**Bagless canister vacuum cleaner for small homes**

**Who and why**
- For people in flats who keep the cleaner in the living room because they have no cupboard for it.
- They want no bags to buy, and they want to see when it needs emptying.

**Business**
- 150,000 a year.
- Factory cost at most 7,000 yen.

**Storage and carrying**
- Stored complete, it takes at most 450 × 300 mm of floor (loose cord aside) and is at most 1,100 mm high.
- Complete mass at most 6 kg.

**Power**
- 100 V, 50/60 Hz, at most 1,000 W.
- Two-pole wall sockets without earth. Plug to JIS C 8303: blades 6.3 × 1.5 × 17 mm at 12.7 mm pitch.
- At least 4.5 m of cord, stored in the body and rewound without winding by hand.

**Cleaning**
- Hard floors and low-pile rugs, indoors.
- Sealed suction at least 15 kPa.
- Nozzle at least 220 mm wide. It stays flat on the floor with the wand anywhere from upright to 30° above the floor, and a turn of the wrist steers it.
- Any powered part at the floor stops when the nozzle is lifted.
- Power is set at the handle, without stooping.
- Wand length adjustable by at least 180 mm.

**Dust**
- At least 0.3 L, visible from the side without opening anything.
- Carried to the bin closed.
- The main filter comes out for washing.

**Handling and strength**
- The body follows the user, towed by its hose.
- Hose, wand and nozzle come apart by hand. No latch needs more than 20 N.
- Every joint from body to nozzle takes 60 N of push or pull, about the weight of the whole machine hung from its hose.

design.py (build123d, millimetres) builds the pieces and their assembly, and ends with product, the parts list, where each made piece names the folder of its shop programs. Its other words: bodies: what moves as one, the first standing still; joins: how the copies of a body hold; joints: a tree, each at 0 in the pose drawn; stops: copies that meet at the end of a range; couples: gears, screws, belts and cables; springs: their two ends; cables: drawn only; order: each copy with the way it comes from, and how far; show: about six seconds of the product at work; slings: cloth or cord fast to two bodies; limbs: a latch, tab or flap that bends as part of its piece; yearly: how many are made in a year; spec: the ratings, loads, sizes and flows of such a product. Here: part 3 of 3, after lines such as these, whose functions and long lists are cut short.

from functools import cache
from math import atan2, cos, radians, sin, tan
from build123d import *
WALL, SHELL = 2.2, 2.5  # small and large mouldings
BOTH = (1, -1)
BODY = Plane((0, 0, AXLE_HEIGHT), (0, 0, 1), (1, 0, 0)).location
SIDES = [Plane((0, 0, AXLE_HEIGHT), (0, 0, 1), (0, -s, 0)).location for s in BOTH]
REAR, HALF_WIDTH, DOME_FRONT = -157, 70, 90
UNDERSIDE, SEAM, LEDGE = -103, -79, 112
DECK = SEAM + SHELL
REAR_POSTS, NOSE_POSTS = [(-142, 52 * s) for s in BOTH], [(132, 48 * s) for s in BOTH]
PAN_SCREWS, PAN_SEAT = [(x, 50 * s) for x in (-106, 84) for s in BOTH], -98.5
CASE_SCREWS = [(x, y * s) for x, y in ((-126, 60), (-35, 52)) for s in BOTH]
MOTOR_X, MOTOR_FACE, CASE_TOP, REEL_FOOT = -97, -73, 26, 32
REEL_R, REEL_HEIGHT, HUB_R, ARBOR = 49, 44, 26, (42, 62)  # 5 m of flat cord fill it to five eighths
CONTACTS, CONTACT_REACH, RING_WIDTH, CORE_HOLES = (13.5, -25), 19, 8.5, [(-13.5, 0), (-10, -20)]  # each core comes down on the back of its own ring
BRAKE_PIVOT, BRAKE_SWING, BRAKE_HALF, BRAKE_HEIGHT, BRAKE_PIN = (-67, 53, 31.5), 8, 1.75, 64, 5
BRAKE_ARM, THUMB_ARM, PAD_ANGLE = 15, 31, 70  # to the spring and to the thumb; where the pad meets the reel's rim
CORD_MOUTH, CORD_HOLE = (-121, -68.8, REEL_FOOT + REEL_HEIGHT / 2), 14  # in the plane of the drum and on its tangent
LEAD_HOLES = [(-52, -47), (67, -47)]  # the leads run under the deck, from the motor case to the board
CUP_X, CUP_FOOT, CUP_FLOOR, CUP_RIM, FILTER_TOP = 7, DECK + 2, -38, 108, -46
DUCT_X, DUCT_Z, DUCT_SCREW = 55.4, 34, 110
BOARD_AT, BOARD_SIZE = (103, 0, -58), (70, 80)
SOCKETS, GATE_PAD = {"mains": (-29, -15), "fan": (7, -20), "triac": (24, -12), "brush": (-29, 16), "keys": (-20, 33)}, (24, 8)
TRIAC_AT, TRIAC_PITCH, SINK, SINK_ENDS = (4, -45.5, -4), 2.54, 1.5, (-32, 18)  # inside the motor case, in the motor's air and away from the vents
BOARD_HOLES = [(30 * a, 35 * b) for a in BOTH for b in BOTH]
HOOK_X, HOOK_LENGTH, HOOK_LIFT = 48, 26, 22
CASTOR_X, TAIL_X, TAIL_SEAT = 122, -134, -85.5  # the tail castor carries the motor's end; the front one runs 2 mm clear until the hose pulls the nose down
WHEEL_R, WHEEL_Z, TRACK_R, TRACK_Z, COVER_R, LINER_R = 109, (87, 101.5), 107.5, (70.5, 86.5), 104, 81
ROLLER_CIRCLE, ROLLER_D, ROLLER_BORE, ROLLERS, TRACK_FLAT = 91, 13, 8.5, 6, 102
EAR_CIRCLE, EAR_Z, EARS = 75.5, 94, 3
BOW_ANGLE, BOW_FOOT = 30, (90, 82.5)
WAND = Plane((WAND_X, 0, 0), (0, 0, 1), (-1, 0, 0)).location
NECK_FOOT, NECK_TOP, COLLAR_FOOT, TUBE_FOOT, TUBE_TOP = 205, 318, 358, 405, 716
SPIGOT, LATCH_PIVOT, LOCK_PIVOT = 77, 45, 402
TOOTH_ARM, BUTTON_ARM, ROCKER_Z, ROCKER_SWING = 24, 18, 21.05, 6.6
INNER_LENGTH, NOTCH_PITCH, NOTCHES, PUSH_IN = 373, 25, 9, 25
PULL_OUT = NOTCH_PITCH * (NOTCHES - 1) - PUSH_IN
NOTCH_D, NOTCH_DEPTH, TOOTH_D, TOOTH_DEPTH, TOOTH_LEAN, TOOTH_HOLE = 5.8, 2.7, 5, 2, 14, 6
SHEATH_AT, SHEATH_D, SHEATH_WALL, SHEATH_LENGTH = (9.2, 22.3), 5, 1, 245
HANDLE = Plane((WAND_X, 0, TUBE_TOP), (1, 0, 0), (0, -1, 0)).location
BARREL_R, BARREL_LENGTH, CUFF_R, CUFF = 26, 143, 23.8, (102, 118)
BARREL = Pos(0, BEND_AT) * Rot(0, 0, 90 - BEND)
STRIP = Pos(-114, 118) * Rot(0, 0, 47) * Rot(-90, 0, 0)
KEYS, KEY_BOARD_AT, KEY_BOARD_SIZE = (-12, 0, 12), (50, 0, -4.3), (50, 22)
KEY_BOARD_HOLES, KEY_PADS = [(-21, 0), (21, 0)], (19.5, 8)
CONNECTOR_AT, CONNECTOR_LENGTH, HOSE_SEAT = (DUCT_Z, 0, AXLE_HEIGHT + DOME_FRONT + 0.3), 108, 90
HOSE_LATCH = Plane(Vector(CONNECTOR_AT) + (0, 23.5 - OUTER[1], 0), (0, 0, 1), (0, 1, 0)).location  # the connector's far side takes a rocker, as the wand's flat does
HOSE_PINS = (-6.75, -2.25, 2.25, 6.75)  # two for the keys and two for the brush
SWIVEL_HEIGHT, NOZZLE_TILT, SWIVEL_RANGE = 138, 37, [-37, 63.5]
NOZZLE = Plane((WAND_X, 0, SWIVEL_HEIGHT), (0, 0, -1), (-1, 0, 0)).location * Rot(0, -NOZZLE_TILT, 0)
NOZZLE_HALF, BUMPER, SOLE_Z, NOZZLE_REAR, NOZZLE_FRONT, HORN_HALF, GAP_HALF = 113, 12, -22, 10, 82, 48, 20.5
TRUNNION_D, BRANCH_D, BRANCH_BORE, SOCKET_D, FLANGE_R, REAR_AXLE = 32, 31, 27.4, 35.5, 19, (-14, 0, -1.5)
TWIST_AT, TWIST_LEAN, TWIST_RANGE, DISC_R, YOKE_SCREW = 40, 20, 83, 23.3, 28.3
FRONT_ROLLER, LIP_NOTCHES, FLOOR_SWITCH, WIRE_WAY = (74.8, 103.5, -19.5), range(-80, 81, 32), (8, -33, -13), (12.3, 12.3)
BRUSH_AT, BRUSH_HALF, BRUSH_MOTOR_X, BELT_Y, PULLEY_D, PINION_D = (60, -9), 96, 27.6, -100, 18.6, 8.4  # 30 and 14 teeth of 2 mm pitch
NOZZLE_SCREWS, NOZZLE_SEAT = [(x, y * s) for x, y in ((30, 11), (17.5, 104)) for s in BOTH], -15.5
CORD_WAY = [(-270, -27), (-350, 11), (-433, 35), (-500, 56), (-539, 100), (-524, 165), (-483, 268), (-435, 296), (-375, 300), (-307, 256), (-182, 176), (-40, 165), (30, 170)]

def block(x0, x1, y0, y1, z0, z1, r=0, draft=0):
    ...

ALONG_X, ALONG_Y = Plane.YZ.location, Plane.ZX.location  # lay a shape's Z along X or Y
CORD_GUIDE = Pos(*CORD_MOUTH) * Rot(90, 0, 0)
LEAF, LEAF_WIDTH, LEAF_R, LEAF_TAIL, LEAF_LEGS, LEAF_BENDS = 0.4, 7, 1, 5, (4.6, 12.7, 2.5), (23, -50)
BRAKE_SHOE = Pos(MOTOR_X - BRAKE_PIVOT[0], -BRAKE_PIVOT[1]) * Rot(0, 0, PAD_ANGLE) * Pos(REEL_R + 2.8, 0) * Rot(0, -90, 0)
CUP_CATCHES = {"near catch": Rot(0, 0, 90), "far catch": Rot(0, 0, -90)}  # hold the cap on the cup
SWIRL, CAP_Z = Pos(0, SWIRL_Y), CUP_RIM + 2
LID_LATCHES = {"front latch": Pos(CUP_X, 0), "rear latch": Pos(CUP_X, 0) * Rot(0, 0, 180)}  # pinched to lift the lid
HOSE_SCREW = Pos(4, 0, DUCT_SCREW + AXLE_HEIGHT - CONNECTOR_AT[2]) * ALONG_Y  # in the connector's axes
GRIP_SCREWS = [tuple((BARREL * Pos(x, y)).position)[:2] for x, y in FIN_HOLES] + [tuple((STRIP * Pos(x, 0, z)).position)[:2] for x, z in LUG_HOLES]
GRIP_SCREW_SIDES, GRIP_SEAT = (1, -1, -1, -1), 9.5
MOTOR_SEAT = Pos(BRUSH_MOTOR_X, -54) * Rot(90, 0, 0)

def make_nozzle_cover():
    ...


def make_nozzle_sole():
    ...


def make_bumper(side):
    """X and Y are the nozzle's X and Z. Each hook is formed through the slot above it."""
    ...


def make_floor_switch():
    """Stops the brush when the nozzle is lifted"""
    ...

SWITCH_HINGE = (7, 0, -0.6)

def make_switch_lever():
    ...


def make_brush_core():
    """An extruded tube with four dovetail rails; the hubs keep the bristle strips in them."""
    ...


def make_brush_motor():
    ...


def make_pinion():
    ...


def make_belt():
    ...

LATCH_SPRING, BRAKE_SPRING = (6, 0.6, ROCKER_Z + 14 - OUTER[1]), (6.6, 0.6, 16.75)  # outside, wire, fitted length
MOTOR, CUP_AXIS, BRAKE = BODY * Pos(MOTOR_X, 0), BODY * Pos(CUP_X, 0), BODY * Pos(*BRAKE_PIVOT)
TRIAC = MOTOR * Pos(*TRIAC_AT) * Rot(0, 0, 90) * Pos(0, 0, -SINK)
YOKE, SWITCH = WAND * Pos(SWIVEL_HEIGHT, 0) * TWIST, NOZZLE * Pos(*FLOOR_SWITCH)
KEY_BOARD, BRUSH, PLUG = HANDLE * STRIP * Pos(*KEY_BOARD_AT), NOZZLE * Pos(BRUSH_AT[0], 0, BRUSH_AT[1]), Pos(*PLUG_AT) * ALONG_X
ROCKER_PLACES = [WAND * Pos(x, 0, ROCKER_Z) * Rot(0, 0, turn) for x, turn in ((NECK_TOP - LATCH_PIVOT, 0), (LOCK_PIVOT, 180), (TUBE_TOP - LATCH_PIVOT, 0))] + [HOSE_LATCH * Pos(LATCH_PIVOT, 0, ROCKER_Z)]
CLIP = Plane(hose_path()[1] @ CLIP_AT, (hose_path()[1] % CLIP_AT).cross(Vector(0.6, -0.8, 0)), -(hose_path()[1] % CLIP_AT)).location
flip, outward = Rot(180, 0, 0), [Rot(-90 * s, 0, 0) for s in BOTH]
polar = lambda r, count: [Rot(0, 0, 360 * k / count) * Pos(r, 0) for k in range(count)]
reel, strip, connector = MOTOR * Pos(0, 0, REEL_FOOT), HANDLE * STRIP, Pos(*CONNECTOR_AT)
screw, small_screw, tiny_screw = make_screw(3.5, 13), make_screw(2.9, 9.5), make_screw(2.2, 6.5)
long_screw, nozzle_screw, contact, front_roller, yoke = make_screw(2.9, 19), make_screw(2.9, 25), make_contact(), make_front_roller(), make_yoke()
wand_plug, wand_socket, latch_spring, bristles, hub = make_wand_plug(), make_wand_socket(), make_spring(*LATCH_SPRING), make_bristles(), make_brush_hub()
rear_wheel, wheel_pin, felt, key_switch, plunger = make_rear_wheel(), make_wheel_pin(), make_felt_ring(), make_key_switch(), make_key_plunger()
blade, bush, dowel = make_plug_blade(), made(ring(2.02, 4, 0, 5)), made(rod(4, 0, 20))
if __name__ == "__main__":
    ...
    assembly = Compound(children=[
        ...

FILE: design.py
        NOZZLE * make_nozzle_sole(),  # Nozzle sole-1
        *[NOZZLE * Pos(FRONT_ROLLER[0], FRONT_ROLLER[1] * s, FRONT_ROLLER[2]) * ALONG_Y * front_roller for s in BOTH],  # Front roller
        SWITCH * make_floor_switch(),  # Floor switch-1
        SWITCH * Pos(*SWITCH_HINGE) * make_switch_lever(),  # Switch lever-1

        NOZZLE * make_nozzle_cover(),  # Nozzle cover-1
        NOZZLE * Pos(0, -NOZZLE_HALF) * outward[1] * make_bumper(1),  # Far bumper-1
        NOZZLE * Pos(0, NOZZLE_HALF) * outward[1] * make_bumper(-1),  # Near bumper-1
        *[NOZZLE * Pos(*REAR_AXLE) * out * Pos(0, 0, HORN_HALF + 2) * rear_wheel for out in outward],  # Rear wheel
        *[NOZZLE * Pos(*REAR_AXLE) * out * Pos(0, 0, HORN_HALF - 6.8) * wheel_pin for out in outward],  # Wheel pin
        BRUSH * ALONG_Y * make_brush_core(),  # Brush core-1
        *[BRUSH * ALONG_Y * place * bristles for place in polar(0, 4)],  # Bristle strip
        *[BRUSH * out * Pos(0, 0, BRUSH_HALF) * hub for out in outward],  # Brush hub
        *[BRUSH * out * Pos(0, 0, BRUSH_HALF - 6) * dowel for out in outward],  # Brush pin
        *[BRUSH * out * Pos(0, 0, BRUSH_HALF + 9) * bush for out in outward],  # Bush
        NOZZLE * MOTOR_SEAT * make_brush_motor(),  # Brush motor-1
        NOZZLE * MOTOR_SEAT * make_pinion(),  # Pinion-1
        NOZZLE * Pos(0, BELT_Y) * outward[1] * make_belt(),  # Belt-1
        *[BODY * Pos(x, y, PAN_SEAT) * flip * screw for x, y in PAN_SCREWS],  # Screw
        *[BODY * Pos(x, y, DECK + SHELL) * screw for x, y in CASE_SCREWS],  # Screw
        *[BODY * Pos(x, y, SHELL) * screw for x, y in REAR_POSTS + NOSE_POSTS],  # Screw
        *[MOTOR * Pos(0, 0, ARBOR[1] + 1) * screw],  # Screw
        *[BODY * Pos(*BOARD_AT) * Pos(x, y, 1.6) * small_screw for x, y in BOARD_HOLES],  # Small screw
        *[side * Rot(0, 0, -BOW_ANGLE * s) * Pos(BOW_FOOT[0], 0, BOW_FOOT[1] + 2.4) * small_screw for side, s in zip(SIDES, BOTH)],  # Small screw
        *[side * place * Pos(0, 0, EAR_Z + WALL) * small_screw for side in SIDES for place in polar(EAR_CIRCLE, EARS)],  # Small screw
        TRIAC * Pos(0, 0, -1.3) * flip * small_screw,  # Triac screw-1
        connector * HOSE_SCREW * Pos(0, 0, -22.8) * flip * small_screw,  # Connector screw-1
        *[MOTOR * Pos(CONTACT_REACH, r, CASE_TOP + LEAF) * tiny_screw for r in CONTACTS],  # Tiny screw
        *[KEY_BOARD * Pos(x, y) * flip * tiny_screw for x, y in KEY_BOARD_HOLES],  # Tiny screw
        *[YOKE * place * ALONG_Y * Pos(0, 0, 2) * tiny_screw for place in polar(YOKE_SCREW, 2)],  # Tiny screw
        *[HANDLE * Pos(x, y, GRIP_SEAT * s) * (Pos() if s > 0 else flip) * long_screw for (x, y), s in zip(GRIP_SCREWS, GRIP_SCREW_SIDES)],  # Handle screw
        *[NOZZLE * Pos(x, y, NOZZLE_SEAT) * flip * nozzle_screw for x, y in NOZZLE_SCREWS],  # Nozzle screw
    ])


WHITE, GREY, DARK_GREY, SILVER, RED = "#e6e4db plastic", "#a6a8aa plastic", "#85878a plastic", "#b4b6bc paint", "#a01626 paint"

MADE = {
    "Base": ("ABS", GREY), "Housing": ("ABS V0", SILVER), "Floor pan": ("ABS V0", SILVER), "Top cover": ("ABS V0", WHITE), "Near track": ("ABS", SILVER), "Far track": ("ABS", SILVER), "Wheel": ("PP", "#9a9eaa plastic"),
    "Roller": ("acetal (POM)", WHITE), "Ring cover": ("ABS", WHITE), "Liner": ("ABS", RED), "Carrying handle": ("ABS", SILVER),
    "Motor case": ("PA6-GF30 V0", "#701420 plastic"), "Front mount": ("rubber EPDM", "black rubber"), "Rear mount": ("rubber EPDM", "black rubber"),
    "Reel": ("ABS V0", "black plastic"), "Inner slip ring": ("brass C260", "brass"), "Outer slip ring": ("brass C260", "brass"), "Contact": ("brass C260", "brass"),
    "Brake lever": ("PA6-GF30", "black plastic"), "Brake pad": ("rubber NR", "black rubber"), "Brake spring": ("stainless spring steel 301", "stainless steel"), "Main board": ("FR4", "green plastic"),
    "Heat sink": ("aluminium 6063-T6", "aluminium"), "Cord guide": ("acetal (POM)", GREY),
    "Dust cup": ("PC", "#6a1018 clear"), "Cyclone": ("ABS", "#50141c plastic"), "Cup cap": ("ABS", "#50141c plastic"),
    "Cup lid": ("ABS", WHITE), "Inlet duct": ("ABS", GREY), "Hose connector": ("ABS V0", GREY), "Hose spigot": ("ABS", GREY), "Connector cover": ("ABS V0", GREY),
    **{name: ("foam", "dark grey foam") for name in ("Exhaust foam", "Passage seal", "Cup seal", "Lid seal", "Inlet seal")},
    "Hose clip": ("PP", WHITE), "Barrel": ("ABS", WHITE), "Handle pipe": ("ABS", WHITE), "Terminal cover": ("ABS V0", GREY), "Near handle shell": ("ABS V0", WHITE), "Far handle shell": ("ABS V0", WHITE),
    "Top strip": ("ABS V0", GREY), "Key board": ("FR4", "green plastic"), "Key sheet": ("rubber EPDM", GREY),
    "Outer tube": ("ABS", WHITE), "Collar": ("ABS", WHITE), "Channel": ("ABS V0", GREY), "Inner tube": ("ABS", WHITE), "End sleeve": ("ABS", WHITE), "Wire sheath": ("phenolic laminate", WHITE),
    "Rocker": ("acetal (POM)", WHITE), "Latch spring": ("stainless spring steel 301", "stainless steel"), "Neck": ("ABS", WHITE), "Neck cover": ("ABS V0", WHITE), "Swivel": ("ABS V0", WHITE),
    "Neck pipe": ("ABS V0", WHITE), "Yoke": ("ABS V0", WHITE), "Twist felt": ("felt", "grey felt"), "Front roller": ("acetal (POM)", GREY),
    "Felt ring": ("felt", "grey felt"), "Nozzle sole": ("ABS V0", DARK_GREY), "Nozzle cover": ("ABS V0", WHITE), "Near bumper": ("PP", GREY), "Far bumper": ("PP", GREY),
    "Rear wheel": ("PP", GREY), "Wheel pin": ("cold-heading steel C10C", "zinc steel"), "Brush core": ("ABS", DARK_GREY), "Brush hub": ("ABS", WHITE),
}
FAN, BRUSH_MOTOR = "vacuum fan motor 100 V 850 W, 100 mm, with thermal protector", "brush motor 100 V 20 W with rectifier, thermal protector and flanged 14-tooth pinion of 2 mm pitch"
SPRING, LEAD = "cased spiral power spring 47 x 20, 26 turns, 0.18 N m", "mains plug JIS C 8303 125 V 15 A on 5 m of flat cord"
CASTOR, TAIL_CASTOR = "swivel castor 20 mm with 6 mm screw stem", "swivel castor 15 mm with 4 mm screw stem"
HOSE_SWIVEL, MICROSWITCH = "vacuum hose swivel 42 mm with four slip rings 125 V 3 A", "roller-lever microswitch 125 V 3 A, 20 x 6.4 x 9.5"
BOUGHT = {
    "Fan motor": (FAN, "steel", "zinc steel", 650), "Fan rotor": (FAN, "steel", "aluminium", 300),
    "Brush motor": (BRUSH_MOTOR, "steel", "zinc steel", 85), "Pinion": (BRUSH_MOTOR, "steel", "brass", 3),
    "Castor stem": (CASTOR, "steel", "zinc steel", 8), "Castor wheel": (CASTOR, "PA6", "black plastic", 7),
    "Tail castor stem": (TAIL_CASTOR, "steel", "zinc steel", 3), "Tail castor wheel": (TAIL_CASTOR, "PA6", "black plastic", 4),
    "Swivel cuff": (HOSE_SWIVEL, "PA6", WHITE, 22), "Cuff ring": (HOSE_SWIVEL, "PA6", WHITE, 16),
    "Floor switch": (MICROSWITCH, "PA6", "black plastic", 2), "Switch lever": (MICROSWITCH, "steel", "steel", 0.4),
    "Filter": ("washable pleated HEPA filter H12, 84 x 106 x 28, 0.12 m2, in a rubber frame", "rubber", WHITE, 45),
    "Mesh filter": ("stainless mesh filter thimble 38 x 56, 0.5 mm holes, 40% open", "stainless steel", "stainless steel", 12),
    "Hose plug": ("4-pole plug 125 V 3 A", "PA6", GREY, 4), "Hose socket": ("4-pole snap-in socket 125 V 3 A", "PA6", GREY, 3),
    "Reel spring": (SPRING, "steel", "zinc steel", 85), "Spring arbor": (SPRING, "steel", "zinc steel", 8),
    "Mains plug": (LEAD, "PVC", GREY, 16), "Plug blade": (LEAD, "brass", "nickel", 1.5),
    "Key switch": ("tactile switch 6 x 6 x 9.5", "PA6", "black plastic", 0.3), "Key plunger": ("tactile switch 6 x 6 x 9.5", "PA6", "black plastic", 0.1),
    "Triac": ("triac BT139X-600E 16 A 600 V, insulated TO-220F", "epoxy", "black plastic", 2), "Grommet": ("sealing plug grommet for a 10 mm hole", "rubber", "black rubber", 0.4),
    "Washer": ("penny washer 4.3 x 20 x 1", "steel", "zinc steel", 2.4),
    "Connector seal": ("self-adhesive foam tape 2.5 x 12", "foam", "dark grey foam", 0.3), "Brush pin": ("half-length grooved pin ISO 8745 4 x 20", "steel", "steel", 2),
    "Tube seal": ("self-adhesive felt tape 2 x 12", "felt", "grey felt", 0.5), "Cord clamp": ("snap-in strain relief clamp for flat cord 4.2 x 6.4", "PA6", "black plastic", 0.5),
    "Wand plug": ("2-pole plug 125 V 3 A", "PA6", WHITE, 2), "Wand socket": ("2-pole socket 125 V 3 A", "PA6", WHITE, 1.5),
    "Hose": ("vacuum hose, 35 mm bore, with cuffs and four spiral conductors", "TPE", "#d9d6d0 plastic", 330), "Bristle strip": ("nylon bristle strip 7 x 192 with a dovetail back", "PA6", "black plastic", 2),
    "Belt": ("toothed belt 112 long, 2 mm pitch, 5 wide", "rubber", "black rubber", 1), "Bush": ("sintered bronze bush 4 x 8 x 5", "bronze", "bronze", 1.3),
}
STANDARD = {"Screw": "TAPPING 3.5x13", "Small screw": "TAPPING 2.9x9.5", "Connector screw": "TAPPING 2.9x9.5", "Triac screw": "TAPPING 2.9x9.5", "Tiny screw": "TAPPING 2.2x6.5", "Handle screw": "TAPPING 2.9x19",
            "Nozzle screw": "TAPPING 2.9x25"}
pieces = {name: {"folder": name.lower().replace(" ", "_"), "material": material, "finish": finish} for name, (material, finish) in MADE.items()}
pieces["Grey rocker"] = {**pieces["Rocker"], "finish": GREY}
pieces |= {name: dict(zip(("bought", "material", "finish", "grams"), row)) for name, row in BOUGHT.items()} | {name: {"bought": size} for name, size in STANDARD.items()}

for name, d, length in (("Castor stem", 6, 13), ("Tail castor stem", 4, 7)):
    pieces[name]["threads"] = [{"male": True, "d": d, "pitch": -round(d / 3, 1), "from": [0, 0, 0], "to": [0, 0, length]}]
pieces["Contact"]["flexible"] = pieces["Hose"]["flexible"] = True


def copies(*names):
    """ "Roller*3" stands for Roller-1 to Roller-3, and a bare name for its first copy."""
    return [name if name[-1].isdigit() and "-" in name else f"{name.split('*')[0]}-{k + 1}" for name in names for k in range(int((name + "*1").split("*")[1]))]


def at(frame, x=0, y=0, z=0):
    return [round(v, 2) for v in (frame * Pos(x, y, z)).position]


def along(frame, x=0, y=0, z=1):
    return [round(v, 4) for v in (frame * Pos(x, y, z)).position - frame.position]


def put(names, way=None, travel=40, **more):
    return {"put": [c for name in names.split(", ") for c in ([name] if name[0] == "@" else copies(name))], **({"from": way, "travel": travel} if way else {}), **more}


def run(name, first, last):
    return ", ".join(f"{name}-{k}" for k in range(first, last + 1))


def group(name, steps, way=None, travel=40, **more):
    return [{"group": name, "steps": steps}, put("@" + name, way, travel, **more)]


def joint(name, kind, on, moves, frame, axis, span=None, **more):
    return {"name": name, "type": kind, "on": on, "moves": moves, "at": at(frame), "axis": along(frame, *axis), **({"range": span} if span else {}), **more}


def limb(name, of, frame, place, xs, zs, angle, way=1):
    """A snap arm that hangs from the top of its box."""
    box = (place * block(*xs, -9.5, 9.5, *zs)).bounding_box()
    return {"name": name, "of": of, "box": [at(Pos(box.min)), at(Pos(box.max))], "at": at(frame * place, sum(xs) / 2 - 1, 0, zs[1]), "axis": along(frame * place, 0, way, 0), "range": [0, angle]}


X, Y, Z = (1, 0, 0), (0, 1, 0), (0, 0, 1)
UP, DOWN, RIGHT, LEFT, NEAR, FAR = [0, 0, 1], [0, 0, -1], [1, 0, 0], [-1, 0, 0], [0, -1, 0], [0, 1, 0]
OVER, UNDER, HOSE_WAY_IN, STRIP_UNDER = along(NOZZLE), along(NOZZLE, z=-1), along(HANDLE * BARREL, *X), along(HANDLE * STRIP, z=-1)
ROCKERS = {"nozzle latch": ("neck", "Rocker-1", "Neck-1"), "length lock": ("outer tube", "Rocker-2", "Collar-1"), "handle latch": ("outer tube", "Grey rocker-1", "Outer tube-1"),
           "hose latch": ("connector", "Grey rocker-2", "Hose connector-1")}
LID_OPEN, LATCH_ROOT, CAP_OPEN = {name: 4.5 for name in LID_LATCHES}, 128, {name: 4 for name in CUP_CATCHES}
CUP_OUT = {**LID_OPEN, "lid": 380, "cup": 200}


def rocker_in(name, place):
    return put(name, path=[along(place * Rot(0, -TOOTH_LEAN, 0), z=5), along(place, z=30)])


body_steps = [
    put("Housing"), put("Castor stem, Castor wheel", LEFT), put("Tail castor stem, Tail castor wheel", LEFT), put("Passage seal", LEFT), put("Grommet", RIGHT, 90), put("Cup seal", RIGHT, 90),
    put("Front mount", RIGHT, 120), put("Fan motor, Fan rotor", RIGHT, 120), put("Rear mount", RIGHT),
    *group("case", [put("Motor case"), put("Heat sink", LEFT, 100), put("Triac", LEFT, 100), put("Triac screw", LEFT, 100), put("Exhaust foam", DOWN)], RIGHT, 120), put(run("Screw", 5, 8), RIGHT, 160),
    put("Contact*2", RIGHT, 50), put("Tiny screw*2", RIGHT, 50),
    *group("brake", [put("Brake lever"), put("Brake pad", along(BRAKE * BRAKE_SHOE), 10), put("Brake spring", FAR, 10)], RIGHT, 50),
    *group("reel", [put("Reel"), put("Cord clamp", DOWN, 10), put("Inner slip ring, Outer slip ring", LEFT, 10), put("Reel spring, Spring arbor", RIGHT)], RIGHT, 50),
    put("Washer", RIGHT), put("Screw-13", RIGHT), put("Main board", RIGHT, 100), put("Small screw*4", RIGHT, 100),
    put("Floor pan", LEFT), put(run("Screw", 1, 4), LEFT), put("Near track, Far track", RIGHT, 120),
    *group("top cover", [put("Top cover"), put("Inlet duct", path=[[0, 0, -45], [-80, 0, 0]]), put("Inlet seal", path=[[0, 0, -5], [-80, 0, 0]]),
                         put("Hose socket", UP), put("Cord guide", FAR)], RIGHT, 130), put(run("Screw", 9, 12), RIGHT, 30),
    put("Carrying handle", along(BODY * Rot(0, -BOW_ANGLE, 0), *X), 100),
    *group("connector", [put("Hose connector"), *group("spigot", [put("Hose spigot"), put("Connector seal", DOWN, 20)], DOWN, 100), put("Connector screw", NEAR), put("Hose plug", FAR)], UP, 50),
    put("Latch spring-4", FAR), rocker_in("Grey rocker-2", ROCKER_PLACES[3]), put("Connector cover", FAR, 25),
    *(step for k, way in enumerate((NEAR, FAR)) for step in (
        put(f"Small screw-{5 + k}", way), put(run("Roller", 1 + ROLLERS * k, ROLLERS * (k + 1)), way), put(f"Wheel-{1 + k}", way), put(f"Ring cover-{1 + k}", way),
        put(run("Small screw", 7 + EARS * k, 6 + EARS * (k + 1)), way), put(f"Liner-{1 + k}", way, 60))),
    *group("cup", [put("Dust cup"), put("Filter", LEFT), put("Mesh filter", RIGHT, 70), *group("cap", [put("Cup cap"), put("Lid seal", LEFT), put("Cyclone", LEFT)], RIGHT, 110)], RIGHT, 200),
    put("Cup lid", RIGHT)]
nozzle_steps = [
    put("Nozzle sole"),
    *group("brush", [put("Brush core"), *(put(f"Bristle strip-{k}", FAR, 200) for k in range(1, 5)),
                     *(put(f"{name}-{k + 1}", way) for name in ("Brush hub", "Brush pin", "Bush") for k, way in enumerate((NEAR, FAR)))], OVER),
    put("Brush motor, Pinion", OVER), put("Belt", in_place="threaded"),  # the belt is looped over pulley and pinion before they go down
    *group("swivel", [put("Swivel"), put("Felt ring-1", NEAR), put("Felt ring-2", FAR)], OVER),
    *(step for k, way in ((1, NEAR), (2, FAR)) for step in group(f"rear wheel {k}", [put(f"Wheel pin-{k}"), put(f"Rear wheel-{k}", way)], OVER)),
    put("Front roller*2", OVER), put("Floor switch, Switch lever", OVER), put("Nozzle cover", path=[along(NOZZLE, z=20), along(NOZZLE, 60, 0, 45)]), put("Nozzle screw*4", UNDER),
    put("Near bumper", NEAR), put("Far bumper", FAR), put("Twist felt", along(YOKE))]
handle_steps = [
    put("Handle pipe"), put("Wand socket-2", LEFT), put("Terminal cover", LEFT), put("Barrel", HOSE_WAY_IN), put("Swivel cuff, Cuff ring", HOSE_WAY_IN, 80), put("Far handle shell", FAR),
    *group("strip", [put("Top strip"), *group("keys", [put("Key board"), *(put(f"Key switch-{k}, Key plunger-{k}", along(HANDLE * STRIP)) for k in (1, 2, 3))], STRIP_UNDER),
                     put(run("Tiny screw", 3, 4), STRIP_UNDER), put("Key sheet", along(HANDLE * STRIP))], NEAR),
    put("Near handle shell", NEAR), put("Handle screw-1", NEAR), put(run("Handle screw", 2, 4), FAR),
    put("Hose", HOSE_WAY_IN, 60)]  # this end is bonded into the swivel's ring now, the other into the connector last
wand_steps = [
    put("Inner tube"), put("Collar", UP, 270), put("End sleeve", UP), put("Tube seal", UP), put("Outer tube", UP, 220), put("Wand socket-1", LEFT), put("Wire sheath", UP, 280), put("Wand plug-2", LEFT),
    *group("neck", [put("Neck"), put("Neck pipe", DOWN, 50), put("Wand plug-1", LEFT)], DOWN, 90), *group("handle", handle_steps, UP, 90),
    put("Latch spring*3", LEFT), *(rocker_in(rocker, place) for (_, rocker, _), place in zip(ROCKERS.values(), ROCKER_PLACES[:3])),
    put("Channel", LEFT), put("Neck cover", LEFT), *group("nozzle", nozzle_steps, along(YOKE, z=-1)),
    *(put(f"{name}-{k + first}", along(YOKE, 0, s, 0), 30) for name, first in (("Yoke", 1), ("Tiny screw", 5)) for k, s in enumerate(BOTH)), put("Hose clip", along(CLIP, *X), 60)]


def cable(d, finish, *legs):
    """Each leg: a body, a frame and points in it."""
    return {"d": d, "finish": finish, "through": [[on, at(frame, *point)] for on, frame, *points in legs for point in points]}


def socket(name, s, pitch=7.92):
    """The last points of a lead to a pin of the main board."""
    (x, y), across = SOCKETS[name], name != "keys"
    return "frame", BODY * Pos(*BOARD_AT) * Pos(x + (not across) * s * 1.25, y + across * s * pitch / 2), (0, 0, 18), (0, 0, 1.6)


def deck(k):
    """Lead k of seven: down through the grommet in the motor case, along the floor pan, and up behind the bulkhead."""
    u, v = (2.3 * bool(k) * f(radians(60 * k)) for f in (cos, sin))
    (x0, y0), (x1, y1) = LEAD_HOLES
    return "frame", BODY * Pos(u, v, u), (x0, y0, -64), (x0, y0, -83), (x0 + 12, -44.5, -93), (x1 - 12, -44.5, -93), (x1, y1, -83), (x1, y1, -55)


def triac_leg(k):
    return "frame", TRIAC * Pos(k * TRIAC_PITCH, -26, -2.65), (0, 0), (0, -5, -2), (0, -12, -20)


def leads(s, finish):
    """One of the two cores of every run. Between connector and swivel cuff, the keys' and the brush's cores are the hose's own four conductors"""
    r, hole, (y, z) = CONTACTS[s < 0], CORE_HOLES[s < 0], SHEATH_AT
    coil = [(SHEATH_LENGTH + 62 - k * 1.1, 3 * s * sin(radians(90 * k)) - 0.7, 3 * s * cos(radians(90 * k)) + 1) for k in range(53)]  # stretches as the wand does
    pins = {"keys": HOSE_PINS[s > 0], "brush": HOSE_PINS[2 + (s > 0)]}
    cuff = lambda lift: ("handle", HANDLE * BARREL * Pos(lift, 0, 0.6 * s), (CUFF[1] - 3, CUFF_R), (CUFF[1] - 3, 29))
    loop = [(19.5 * cos(radians(a)), 19.5 * sin(radians(a)), h) for a, h in ((90, 2.3), (45, 2.3), (0, 2.3), (-45, 2.3), (-58, 0), (-45, -2.3), (0, -2.3), (30, -2.3))]  # rolls along as the nozzle twists
    brush = [("neck", WAND * Pos(NECK_FOOT, 0.6 * s, z), (100, 2 * s), (97, y), (50, y), (30, 3.5, -0.5), (0, 0, -0.5), (-10, 0, -5), (-17, 0, -5.2)),
             ("neck", YOKE * Pos(0, 0.5 * s), *loop[:4]), ("swivel", YOKE * Pos(0, 0.5 * s), *loop[4:]),
             ("swivel", WAND * Pos(SWIVEL_HEIGHT, WIRE_WAY[0] + 0.55 * s, WIRE_WAY[1]), (TWIST_AT + 2.5, 0), (20, 0), (5, 0), (2, 6, -5), (0, 13, -12))]
    tab, notch = ("nozzle", NOZZLE * MOTOR_SEAT, (8 * s, 0, -3)), ("nozzle", NOZZLE * Pos(16 + 0.6 * s, 0, 1.2), (0, -43), (0, -49.5))
    switched = [cable(1, finish, *brush, ("nozzle", SWITCH, (-8, 0, 13))), cable(1, finish, ("nozzle", SWITCH, (8, 0, 13)), notch, tab)]
    return [cable(2, finish, ("reel", MOTOR * Pos(0, 0, REEL_FOOT), (-HUB_R + 5, s, 6), (*hole, 5), (*hole, 0))),
            cable(2, finish, ("frame", MOTOR * Pos(0, 0, CASE_TOP + 1.3), (CONTACT_REACH + 4, r), (36, r - 4), (45 + s, -40)), ("frame", MOTOR * Pos(45 + s, -44), (0, 0, 22), (0, 0, -40)), deck(1 + (s > 0)), socket("mains", s)),
            cable(2, finish, ("frame", MOTOR, (41, 6 * s, MOTOR_FACE + 70.5), (46, 6 * s - 6, -10), (47 + s, -39, -32)), deck(3 + (s > 0)), socket("fan", s)),
            cable(2, finish, triac_leg(max(s, 0)), deck(5 + (s > 0)), socket("triac", s)),
            *(cable(1, finish, (*socket(name, s)[:2], (0, 0, 1.6), (0, 0, 18)), ("frame", HOSE_LATCH * Pos(0, pin, z), (-17, -38), (-18, 0), (-14, 0))) for name, pin in pins.items()),
            *(cable(1, finish, ("connector", HOSE_LATCH * Pos(0, 0, z + 0.6 * s), (13, pin), (17, side), (78, side), (HOSE_SEAT + 4, pin / 3, -2), (HOSE_SEAT + 4, pin / 3, -6))) for pin, side in zip(pins.values(), (-8.5, 8.5))),
            cable(1, finish, cuff(0.6), ("handle", HANDLE * BARREL * Pos(0, 0, s), (134, 30)), ("handle", HANDLE * Pos(0, 0, s), (17, 224, 3), (5, 231, 3), (-5, 230, 4), (-34, 203, 6)),
                  ("handle", KEY_BOARD * Pos(*KEY_PADS) * Pos(2.1 * s, 0), (8, 0, -4), (0, 0, -3), (0, 0, 0))),
            cable(1, finish, cuff(-0.6), ("handle", HANDLE * BARREL * Pos(0, 0, 0.6 * s), (105, 32), (87, 35), (80, 36.5), (70, 36.8), (30, 37.5), (18, 34), (-8, 18.5, 1.5)), ("handle", WAND * Pos(TUBE_TOP, 2.5 * s, z), (50, 0, -1), (13.5, 0))),
            cable(1, finish, ("outer tube", WAND * Pos(TUBE_TOP, 0, z), (-13, 2.5 * s), (-16, y + 0.6 * s), (-76, y + 0.6 * s)), ("outer tube", WAND * Pos(NECK_TOP + 7, y, z), *coil[:26]),
                  ("inner tube", WAND * Pos(NECK_TOP + 7, y, z), *coil[26:]), ("inner tube", WAND * Pos(NECK_TOP + 7, y + 0.6 * s, z), (SHEATH_LENGTH + 1, 0), (SHEATH_LENGTH - 4, 0), (8, 0), (0, 0))),
            *(switched if s > 0 else [cable(1, finish, *brush, ("nozzle", SWITCH, (-6, 0, 17), (-3, -6, 17)), notch, tab)])]


# The cord is flat, 4.2 x 6.4, and the rest of its 5 m lies wound on the reel
cord = cable(6, "#8f8c88 plastic", ("frame", PLUG, (0, 0, -46)), ("frame", Pos(0, 0, 3.2), *CORD_WAY, (CORD_MOUTH[2], 150, 20)),
             ("frame", BODY * CORD_GUIDE, (0, 0, 50), (0, 0, 6), (0, 0, -9)), ("reel", MOTOR * Pos(-HUB_R, 0, REEL_FOOT + 6.1), (-6, -14, 3), (-3, 0), (5, 0)))
gate = cable(1, "red plastic", triac_leg(-1), deck(0), ("frame", BODY * Pos(*BOARD_AT) * Pos(*GATE_PAD), (0, 0, 18), (0, 0, 1.6)))

product = {
    "name": "Canister vacuum cleaner",
    "yearly": 150000,
    "pieces": pieces,
    "bodies": {
        "frame": ["Base-1"], "near wheel": ["Wheel-1"], "far wheel": ["Wheel-2"], "castor": ["Castor wheel-1"], "tail castor": ["Tail castor wheel-1"], "fan": ["Fan rotor-1"],
        "reel": copies("Reel", "Cord clamp", "Inner slip ring", "Outer slip ring", "Reel spring"), "brake": copies("Brake lever", "Brake pad"),
        "cup": copies("Dust cup", "Filter", "Mesh filter"), "cap": copies("Cup cap", "Lid seal", "Cyclone"), "lid": ["Cup lid-1"], "cuff": ["Cuff ring-1"],
        "connector": copies("Hose connector", "Hose spigot", "Connector seal", "Connector screw", "Connector cover", "Hose plug", "Latch spring-4", "Hose", "Hose clip"),
        "neck": copies("Neck", "Neck cover", "Neck pipe", "Yoke*2", "Tiny screw-5", "Tiny screw-6", "Wand plug-1", "Latch spring-1"), "swivel": copies("Swivel", "Felt ring*2", "Twist felt"),
        "inner tube": copies("Inner tube", "End sleeve", "Tube seal", "Wire sheath", "Wand socket-1"),
        "outer tube": copies("Outer tube", "Collar", "Channel", "Wand plug-2", "Latch spring-2", "Latch spring-3"),
        "handle": copies("Handle pipe", "Barrel", "Swivel cuff", "Terminal cover", "Wand socket-2", "Near handle shell", "Far handle shell", "Top strip", "Key board", "Key sheet", "Key switch*3",
                         "Tiny screw-3", "Tiny screw-4", "Handle screw*4"),
        **{f"key {k}": [f"Key plunger-{k}"] for k in (1, 2, 3)}, **{name: [rocker] for name, (_, rocker, _) in ROCKERS.items()},
        "nozzle": copies("Nozzle sole", "Nozzle cover", "Near bumper", "Far bumper", "Brush motor", "Bush*2", "Belt", "Nozzle screw*4", "Floor switch"), "floor switch": ["Switch lever-1"],
        "brush": copies("Brush core", "Bristle strip*4", "Brush hub*2", "Brush pin*2"), "pinion": ["Pinion-1"],
        **{f"roller {k}": [f"Roller-{k}"] for k in range(1, 2 * ROLLERS + 1)},
        **{f"rear wheel {k}": [f"Rear wheel-{k}", f"Wheel pin-{k}"] for k in (1, 2)}, **{f"front roller {k}": [f"Front roller-{k}"] for k in (1, 2)}},

    "joins": [[*copies(a, b), how] for how, pairs in {
        "rests": [("Housing", "Base"), ("Top cover", "Base")],
        "snap": [("Liner-1", "Near track"), ("Liner-2", "Far track"), ("Near bumper", "Nozzle cover"), ("Far bumper", "Nozzle cover"), ("Hose clip", "Hose"), ("Cord clamp", "Reel"),
                 ("Cord guide", "Top cover"), ("Hose socket", "Top cover")],
        "press": [("Front mount", "Fan motor"), ("Rear mount", "Fan motor"), ("Filter", "Dust cup"), ("Mesh filter", "Dust cup"), ("Grommet", "Housing"), ("Exhaust foam", "Motor case"),
                  *((f"{a}-{k}", b.format(k)) for k in (1, 2) for a, b in (("Wheel pin", "Rear wheel-{}"), ("Brush pin", "Brush hub-{}")))],
        "weld": [("Cyclone", "Cup cap")],
        "solder": [(f"Key switch-{k}", "Key board") for k in (1, 2, 3)],
        "glue": [("Passage seal", "Housing"), ("Cup seal", "Housing"), ("Lid seal", "Cup cap"), ("Inlet seal", "Inlet duct"), ("Brake pad", "Brake lever"),
                 ("Connector seal", "Hose spigot"), ("Hose spigot", "Hose connector"), ("Connector cover", "Hose connector"), ("Hose plug", "Hose connector"), ("Swivel cuff", "Barrel"),
                 ("Inner slip ring", "Reel"), ("Outer slip ring", "Reel"), ("Hose", "Hose connector"), ("Barrel", "Handle pipe"), ("Terminal cover", "Handle pipe"), ("Key sheet", "Top strip"),
                 ("Collar", "Outer tube"), ("Channel", "Outer tube"), ("End sleeve", "Inner tube"), ("Tube seal", "Inner tube"),
                 ("Wire sheath", "Wand socket-1"), ("Wand socket-1", "Inner tube"), ("Wand socket-2", "Handle pipe"),
                 ("Wand plug-1", "Neck"), ("Wand plug-2", "Outer tube"), ("Neck cover", "Neck"), ("Neck pipe", "Neck"), ("Twist felt", "Swivel"), ("Brush hub-1", "Brush core"), ("Brush hub-2", "Brush core")],
    }.items() for a, b in pairs],
    "joints": [
        joint("near wheel", "hinge", "frame", "near wheel", SIDES[0] * Pos(0, 0, sum(WHEEL_Z) / 2), Z), joint("far wheel", "hinge", "frame", "far wheel", SIDES[1] * Pos(0, 0, sum(WHEEL_Z) / 2), Z),
        *(joint(f"roller {k + 1}", "hinge", "frame", f"roller {k + 1}", SIDES[k // ROLLERS] * Rot(0, 0, 360 * k / ROLLERS) * Pos(ROLLER_CIRCLE, 0, sum(WHEEL_Z) / 2), Z) for k in range(2 * ROLLERS)),
        # Each castor trails freely, and its wheel turns in the fork
        *(joint(name, "hinge", "frame", name, BODY * Pos(x, 0, z - 4), Z, holds_by="hand") for name, x, z in (("castor", CASTOR_X, SEAM), ("tail castor", TAIL_X, TAIL_SEAT))),
        joint("fan", "hinge", "frame", "fan", MOTOR, Z),
        joint("brake", "hinge", "frame", "brake", BRAKE, (0, 0, -1), [0, BRAKE_SWING]),
        # The reel makes 23 turns; a pull of 7 to 11 N on the cord draws it out past the pad, and the cased spring winds it back once the pad is lifted
        joint("reel", "hinge", "frame", "reel", MOTOR * Pos(0, 0, REEL_FOOT), Z, after={"brake": BRAKE_SWING}, holds_by=["Brake pad-1", "Reel-1"]),
        joint("lid", "slide", "frame", "lid", BODY * Pos(CUP_X, 0, LEDGE), Z, [0, CUP_OUT["lid"]], after=LID_OPEN, comes_out=True, holds_by=["Cup lid-1", "Top cover-1"]),
        joint("cup", "slide", "frame", "cup", BODY * Pos(CUP_X, 0), Z, [0, CUP_OUT["cup"]], after={**LID_OPEN, "lid": CUP_OUT["lid"]}, comes_out=True),
        joint("cap", "slide", "cup", "cap", CUP_AXIS * Pos(0, 0, CUP_RIM), Z, [0, 110], after={**CUP_OUT, **CAP_OPEN}, comes_out=True, holds_by=["Cup cap-1", "Dust cup-1"]),
        # The range is the guided part: the hook rises by HOOK_LIFT, then leaves sideways through the keyhole's eye
        joint("park", "slide", "frame", "neck", BODY * Pos(HOOK_X, 0, UNDERSIDE), X, [0, HOOK_LIFT - 3], lifts_off=True),
        *(joint(name, "hinge", on, name, place, Y, [0, ROCKER_SWING]) for (name, (on, _, _)), place in zip(ROCKERS.items(), ROCKER_PLACES)),
        # A rocker's tooth holds each of these four slides, at home or in a notch; the hand and the felt hold them only while its button is pressed
        joint("nozzle off", "slide", "neck", "inner tube", WAND * Pos(NECK_TOP, 0), X, [0, SPIGOT + 5], after={"nozzle latch": ROCKER_SWING}, comes_out=True, holds_by="hand"),
        joint("extend", "slide", "inner tube", "outer tube", WAND * Pos(TUBE_FOOT, 0), X, [-PUSH_IN, PULL_OUT], after={"length lock": ROCKER_SWING}, holds_by=["Tube seal-1", "Outer tube-1"]),
        joint("handle off", "slide", "outer tube", "handle", WAND * Pos(TUBE_TOP, 0), X, [0, SPIGOT + 5], after={"handle latch": ROCKER_SWING}, comes_out=True, holds_by="hand"),
        joint("hose off", "slide", "frame", "connector", Pos(*CONNECTOR_AT), Z, [0, 45], after={"hose latch": ROCKER_SWING}, comes_out=True, holds_by="hand"),
        joint("hose swivel", "hinge", "handle", "cuff", HANDLE * BARREL * Pos(CUFF[0], 0), X),
        *(joint(f"key {k}", "slide", "handle", f"key {k}", KEY_BOARD * Pos(x, 0), (0, 0, -1), [0, 0.25]) for k, x in enumerate(KEYS, 1)),
        # Twist and swivel are meant to follow wrist and floor: their felts seal them and steady the lifted nozzle, but keep no setting
        joint("twist", "hinge", "neck", "swivel", YOKE, Z, [-TWIST_RANGE, TWIST_RANGE], holds_by=["Twist felt-1", "Neck pipe-1"]),
        joint("swivel", "hinge", "swivel", "nozzle", NOZZLE, (0, -1, 0), SWIVEL_RANGE, holds_by=["Felt ring-1", "Nozzle cover-1"]),
        joint("brush motor", "hinge", "nozzle", "pinion", NOZZLE * Pos(BRUSH_MOTOR_X, BELT_Y), Y), joint("brush", "hinge", "nozzle", "brush", BRUSH, Y),
        joint("floor switch", "hinge", "nozzle", "floor switch", SWITCH * Pos(*SWITCH_HINGE), Y, [0, 10]),  # the floor lifts it by 7.5 degrees
        *(joint(f"{name} {k + 1}", "hinge", "nozzle", f"{name} {k + 1}", NOZZLE * Pos(x, y * s, z), Y)
          for name, (x, y, z) in (("rear wheel", Vector(REAR_AXLE) + (0, HORN_HALF, 0)), ("front roller", FRONT_ROLLER)) for k, s in enumerate(BOTH))],
    "limbs": [*(limb(name, "Cup lid-1", BODY, place, (50, 57), (100, LATCH_ROOT), LID_OPEN[name]) for name, place in LID_LATCHES.items()),
              *(limb(name, "Cup cap-1", CUP_AXIS, place, (56.9, 61), (80, CAP_Z - 0.5), CAP_OPEN[name], -1) for name, place in CUP_CATCHES.items())],
    "stops": [{"joint": name, "at": end, "between": copies(a, b)} for name, end, a, b in (
        ("park", 0, "Neck", "Floor pan"), ("nozzle off", 0, "Neck", "Inner tube"), ("handle off", 0, "Outer tube", "Handle pipe"), ("hose off", 0, "Top cover", "Hose connector"),
        ("twist", -TWIST_RANGE, "Swivel", "Yoke-1"), ("twist", TWIST_RANGE, "Swivel", "Yoke-2"),
        ("extend", -PUSH_IN, "Handle pipe", "Inner tube"), ("extend", PULL_OUT, "Collar", "End sleeve"),
        ("brake", BRAKE_SWING, "Brake lever", "Motor case"), ("swivel", SWIVEL_RANGE[0], "Nozzle sole", "Swivel"), ("swivel", SWIVEL_RANGE[1], "Nozzle cover", "Swivel"),
        *((name, ROCKER_SWING, rocker, tube) for name, (_, rocker, tube) in ROCKERS.items()))],
    "couples": [{"follows": "brush", "drive": "brush motor", "between": ["Brush hub-2", "Pinion-1"], "belt": "Belt-1"}],
    "springs": [{"copy": "Brake spring-1", "from": ["frame", at(BRAKE, BRAKE_ARM, -BRAKE_HALF - BRAKE_SPRING[2])], "to": ["brake", at(BRAKE, BRAKE_ARM, -BRAKE_HALF)]},
                *({"copy": f"Latch spring-{k + 1}", "from": [on, at(place, BUTTON_ARM, 0, 14 - LATCH_SPRING[2])], "to": [name, at(place, BUTTON_ARM, 0, 14)]}
                  for k, ((name, (on, _, _)), place) in enumerate(zip(ROCKERS.items(), ROCKER_PLACES)))],
    "slings": [["Hose-1", "connector", "handle"]],
    "cables": [cord, gate, *leads(1, "black plastic"), *leads(-1, "white plastic")],
    "spec": {"volts": 100, "watts": 870, "size": [None, None, 980], "grams": 4950,
             "flows": [{"of": "air", "in": at(NOZZLE, 34, 33), "out": at(BODY, DUCT_X + 4, 0, DUCT_Z), "bore": 22}, {"of": "air", "in": at(BRUSH, -10, 30, -10), "out": at(BODY, REAR + 1.5, 0, -18)}]},
    "order": [put("Base"), *group("body", body_steps, UP, 70), *group("wand", wand_steps, path=[[0, 0, HOOK_LIFT - 0.5], [-60, 0, 0], [0, 0, 300]]),
              put("Mains plug, Plug blade*2", LEFT)],  # its cord is led through the top cover and clamped in the reel before those two go on
    "show": [{"move": {"length lock": ROCKER_SWING}, "seconds": 0.3}, {"move": {"extend": 100}, "seconds": 1}, {"move": {"length lock": 0, "key 1": 0.25}, "seconds": 0.3},
             {"move": {"swivel": 35, "fan": 1440, "brush motor": 1440}, "seconds": 2, "steady": True}, {"move": {"key 1": 0, **LID_OPEN}, "seconds": 0.3},
             {"move": {"lid": 260}, "seconds": 1}, {"move": {"cup": 190}, "seconds": 1.2}],
}
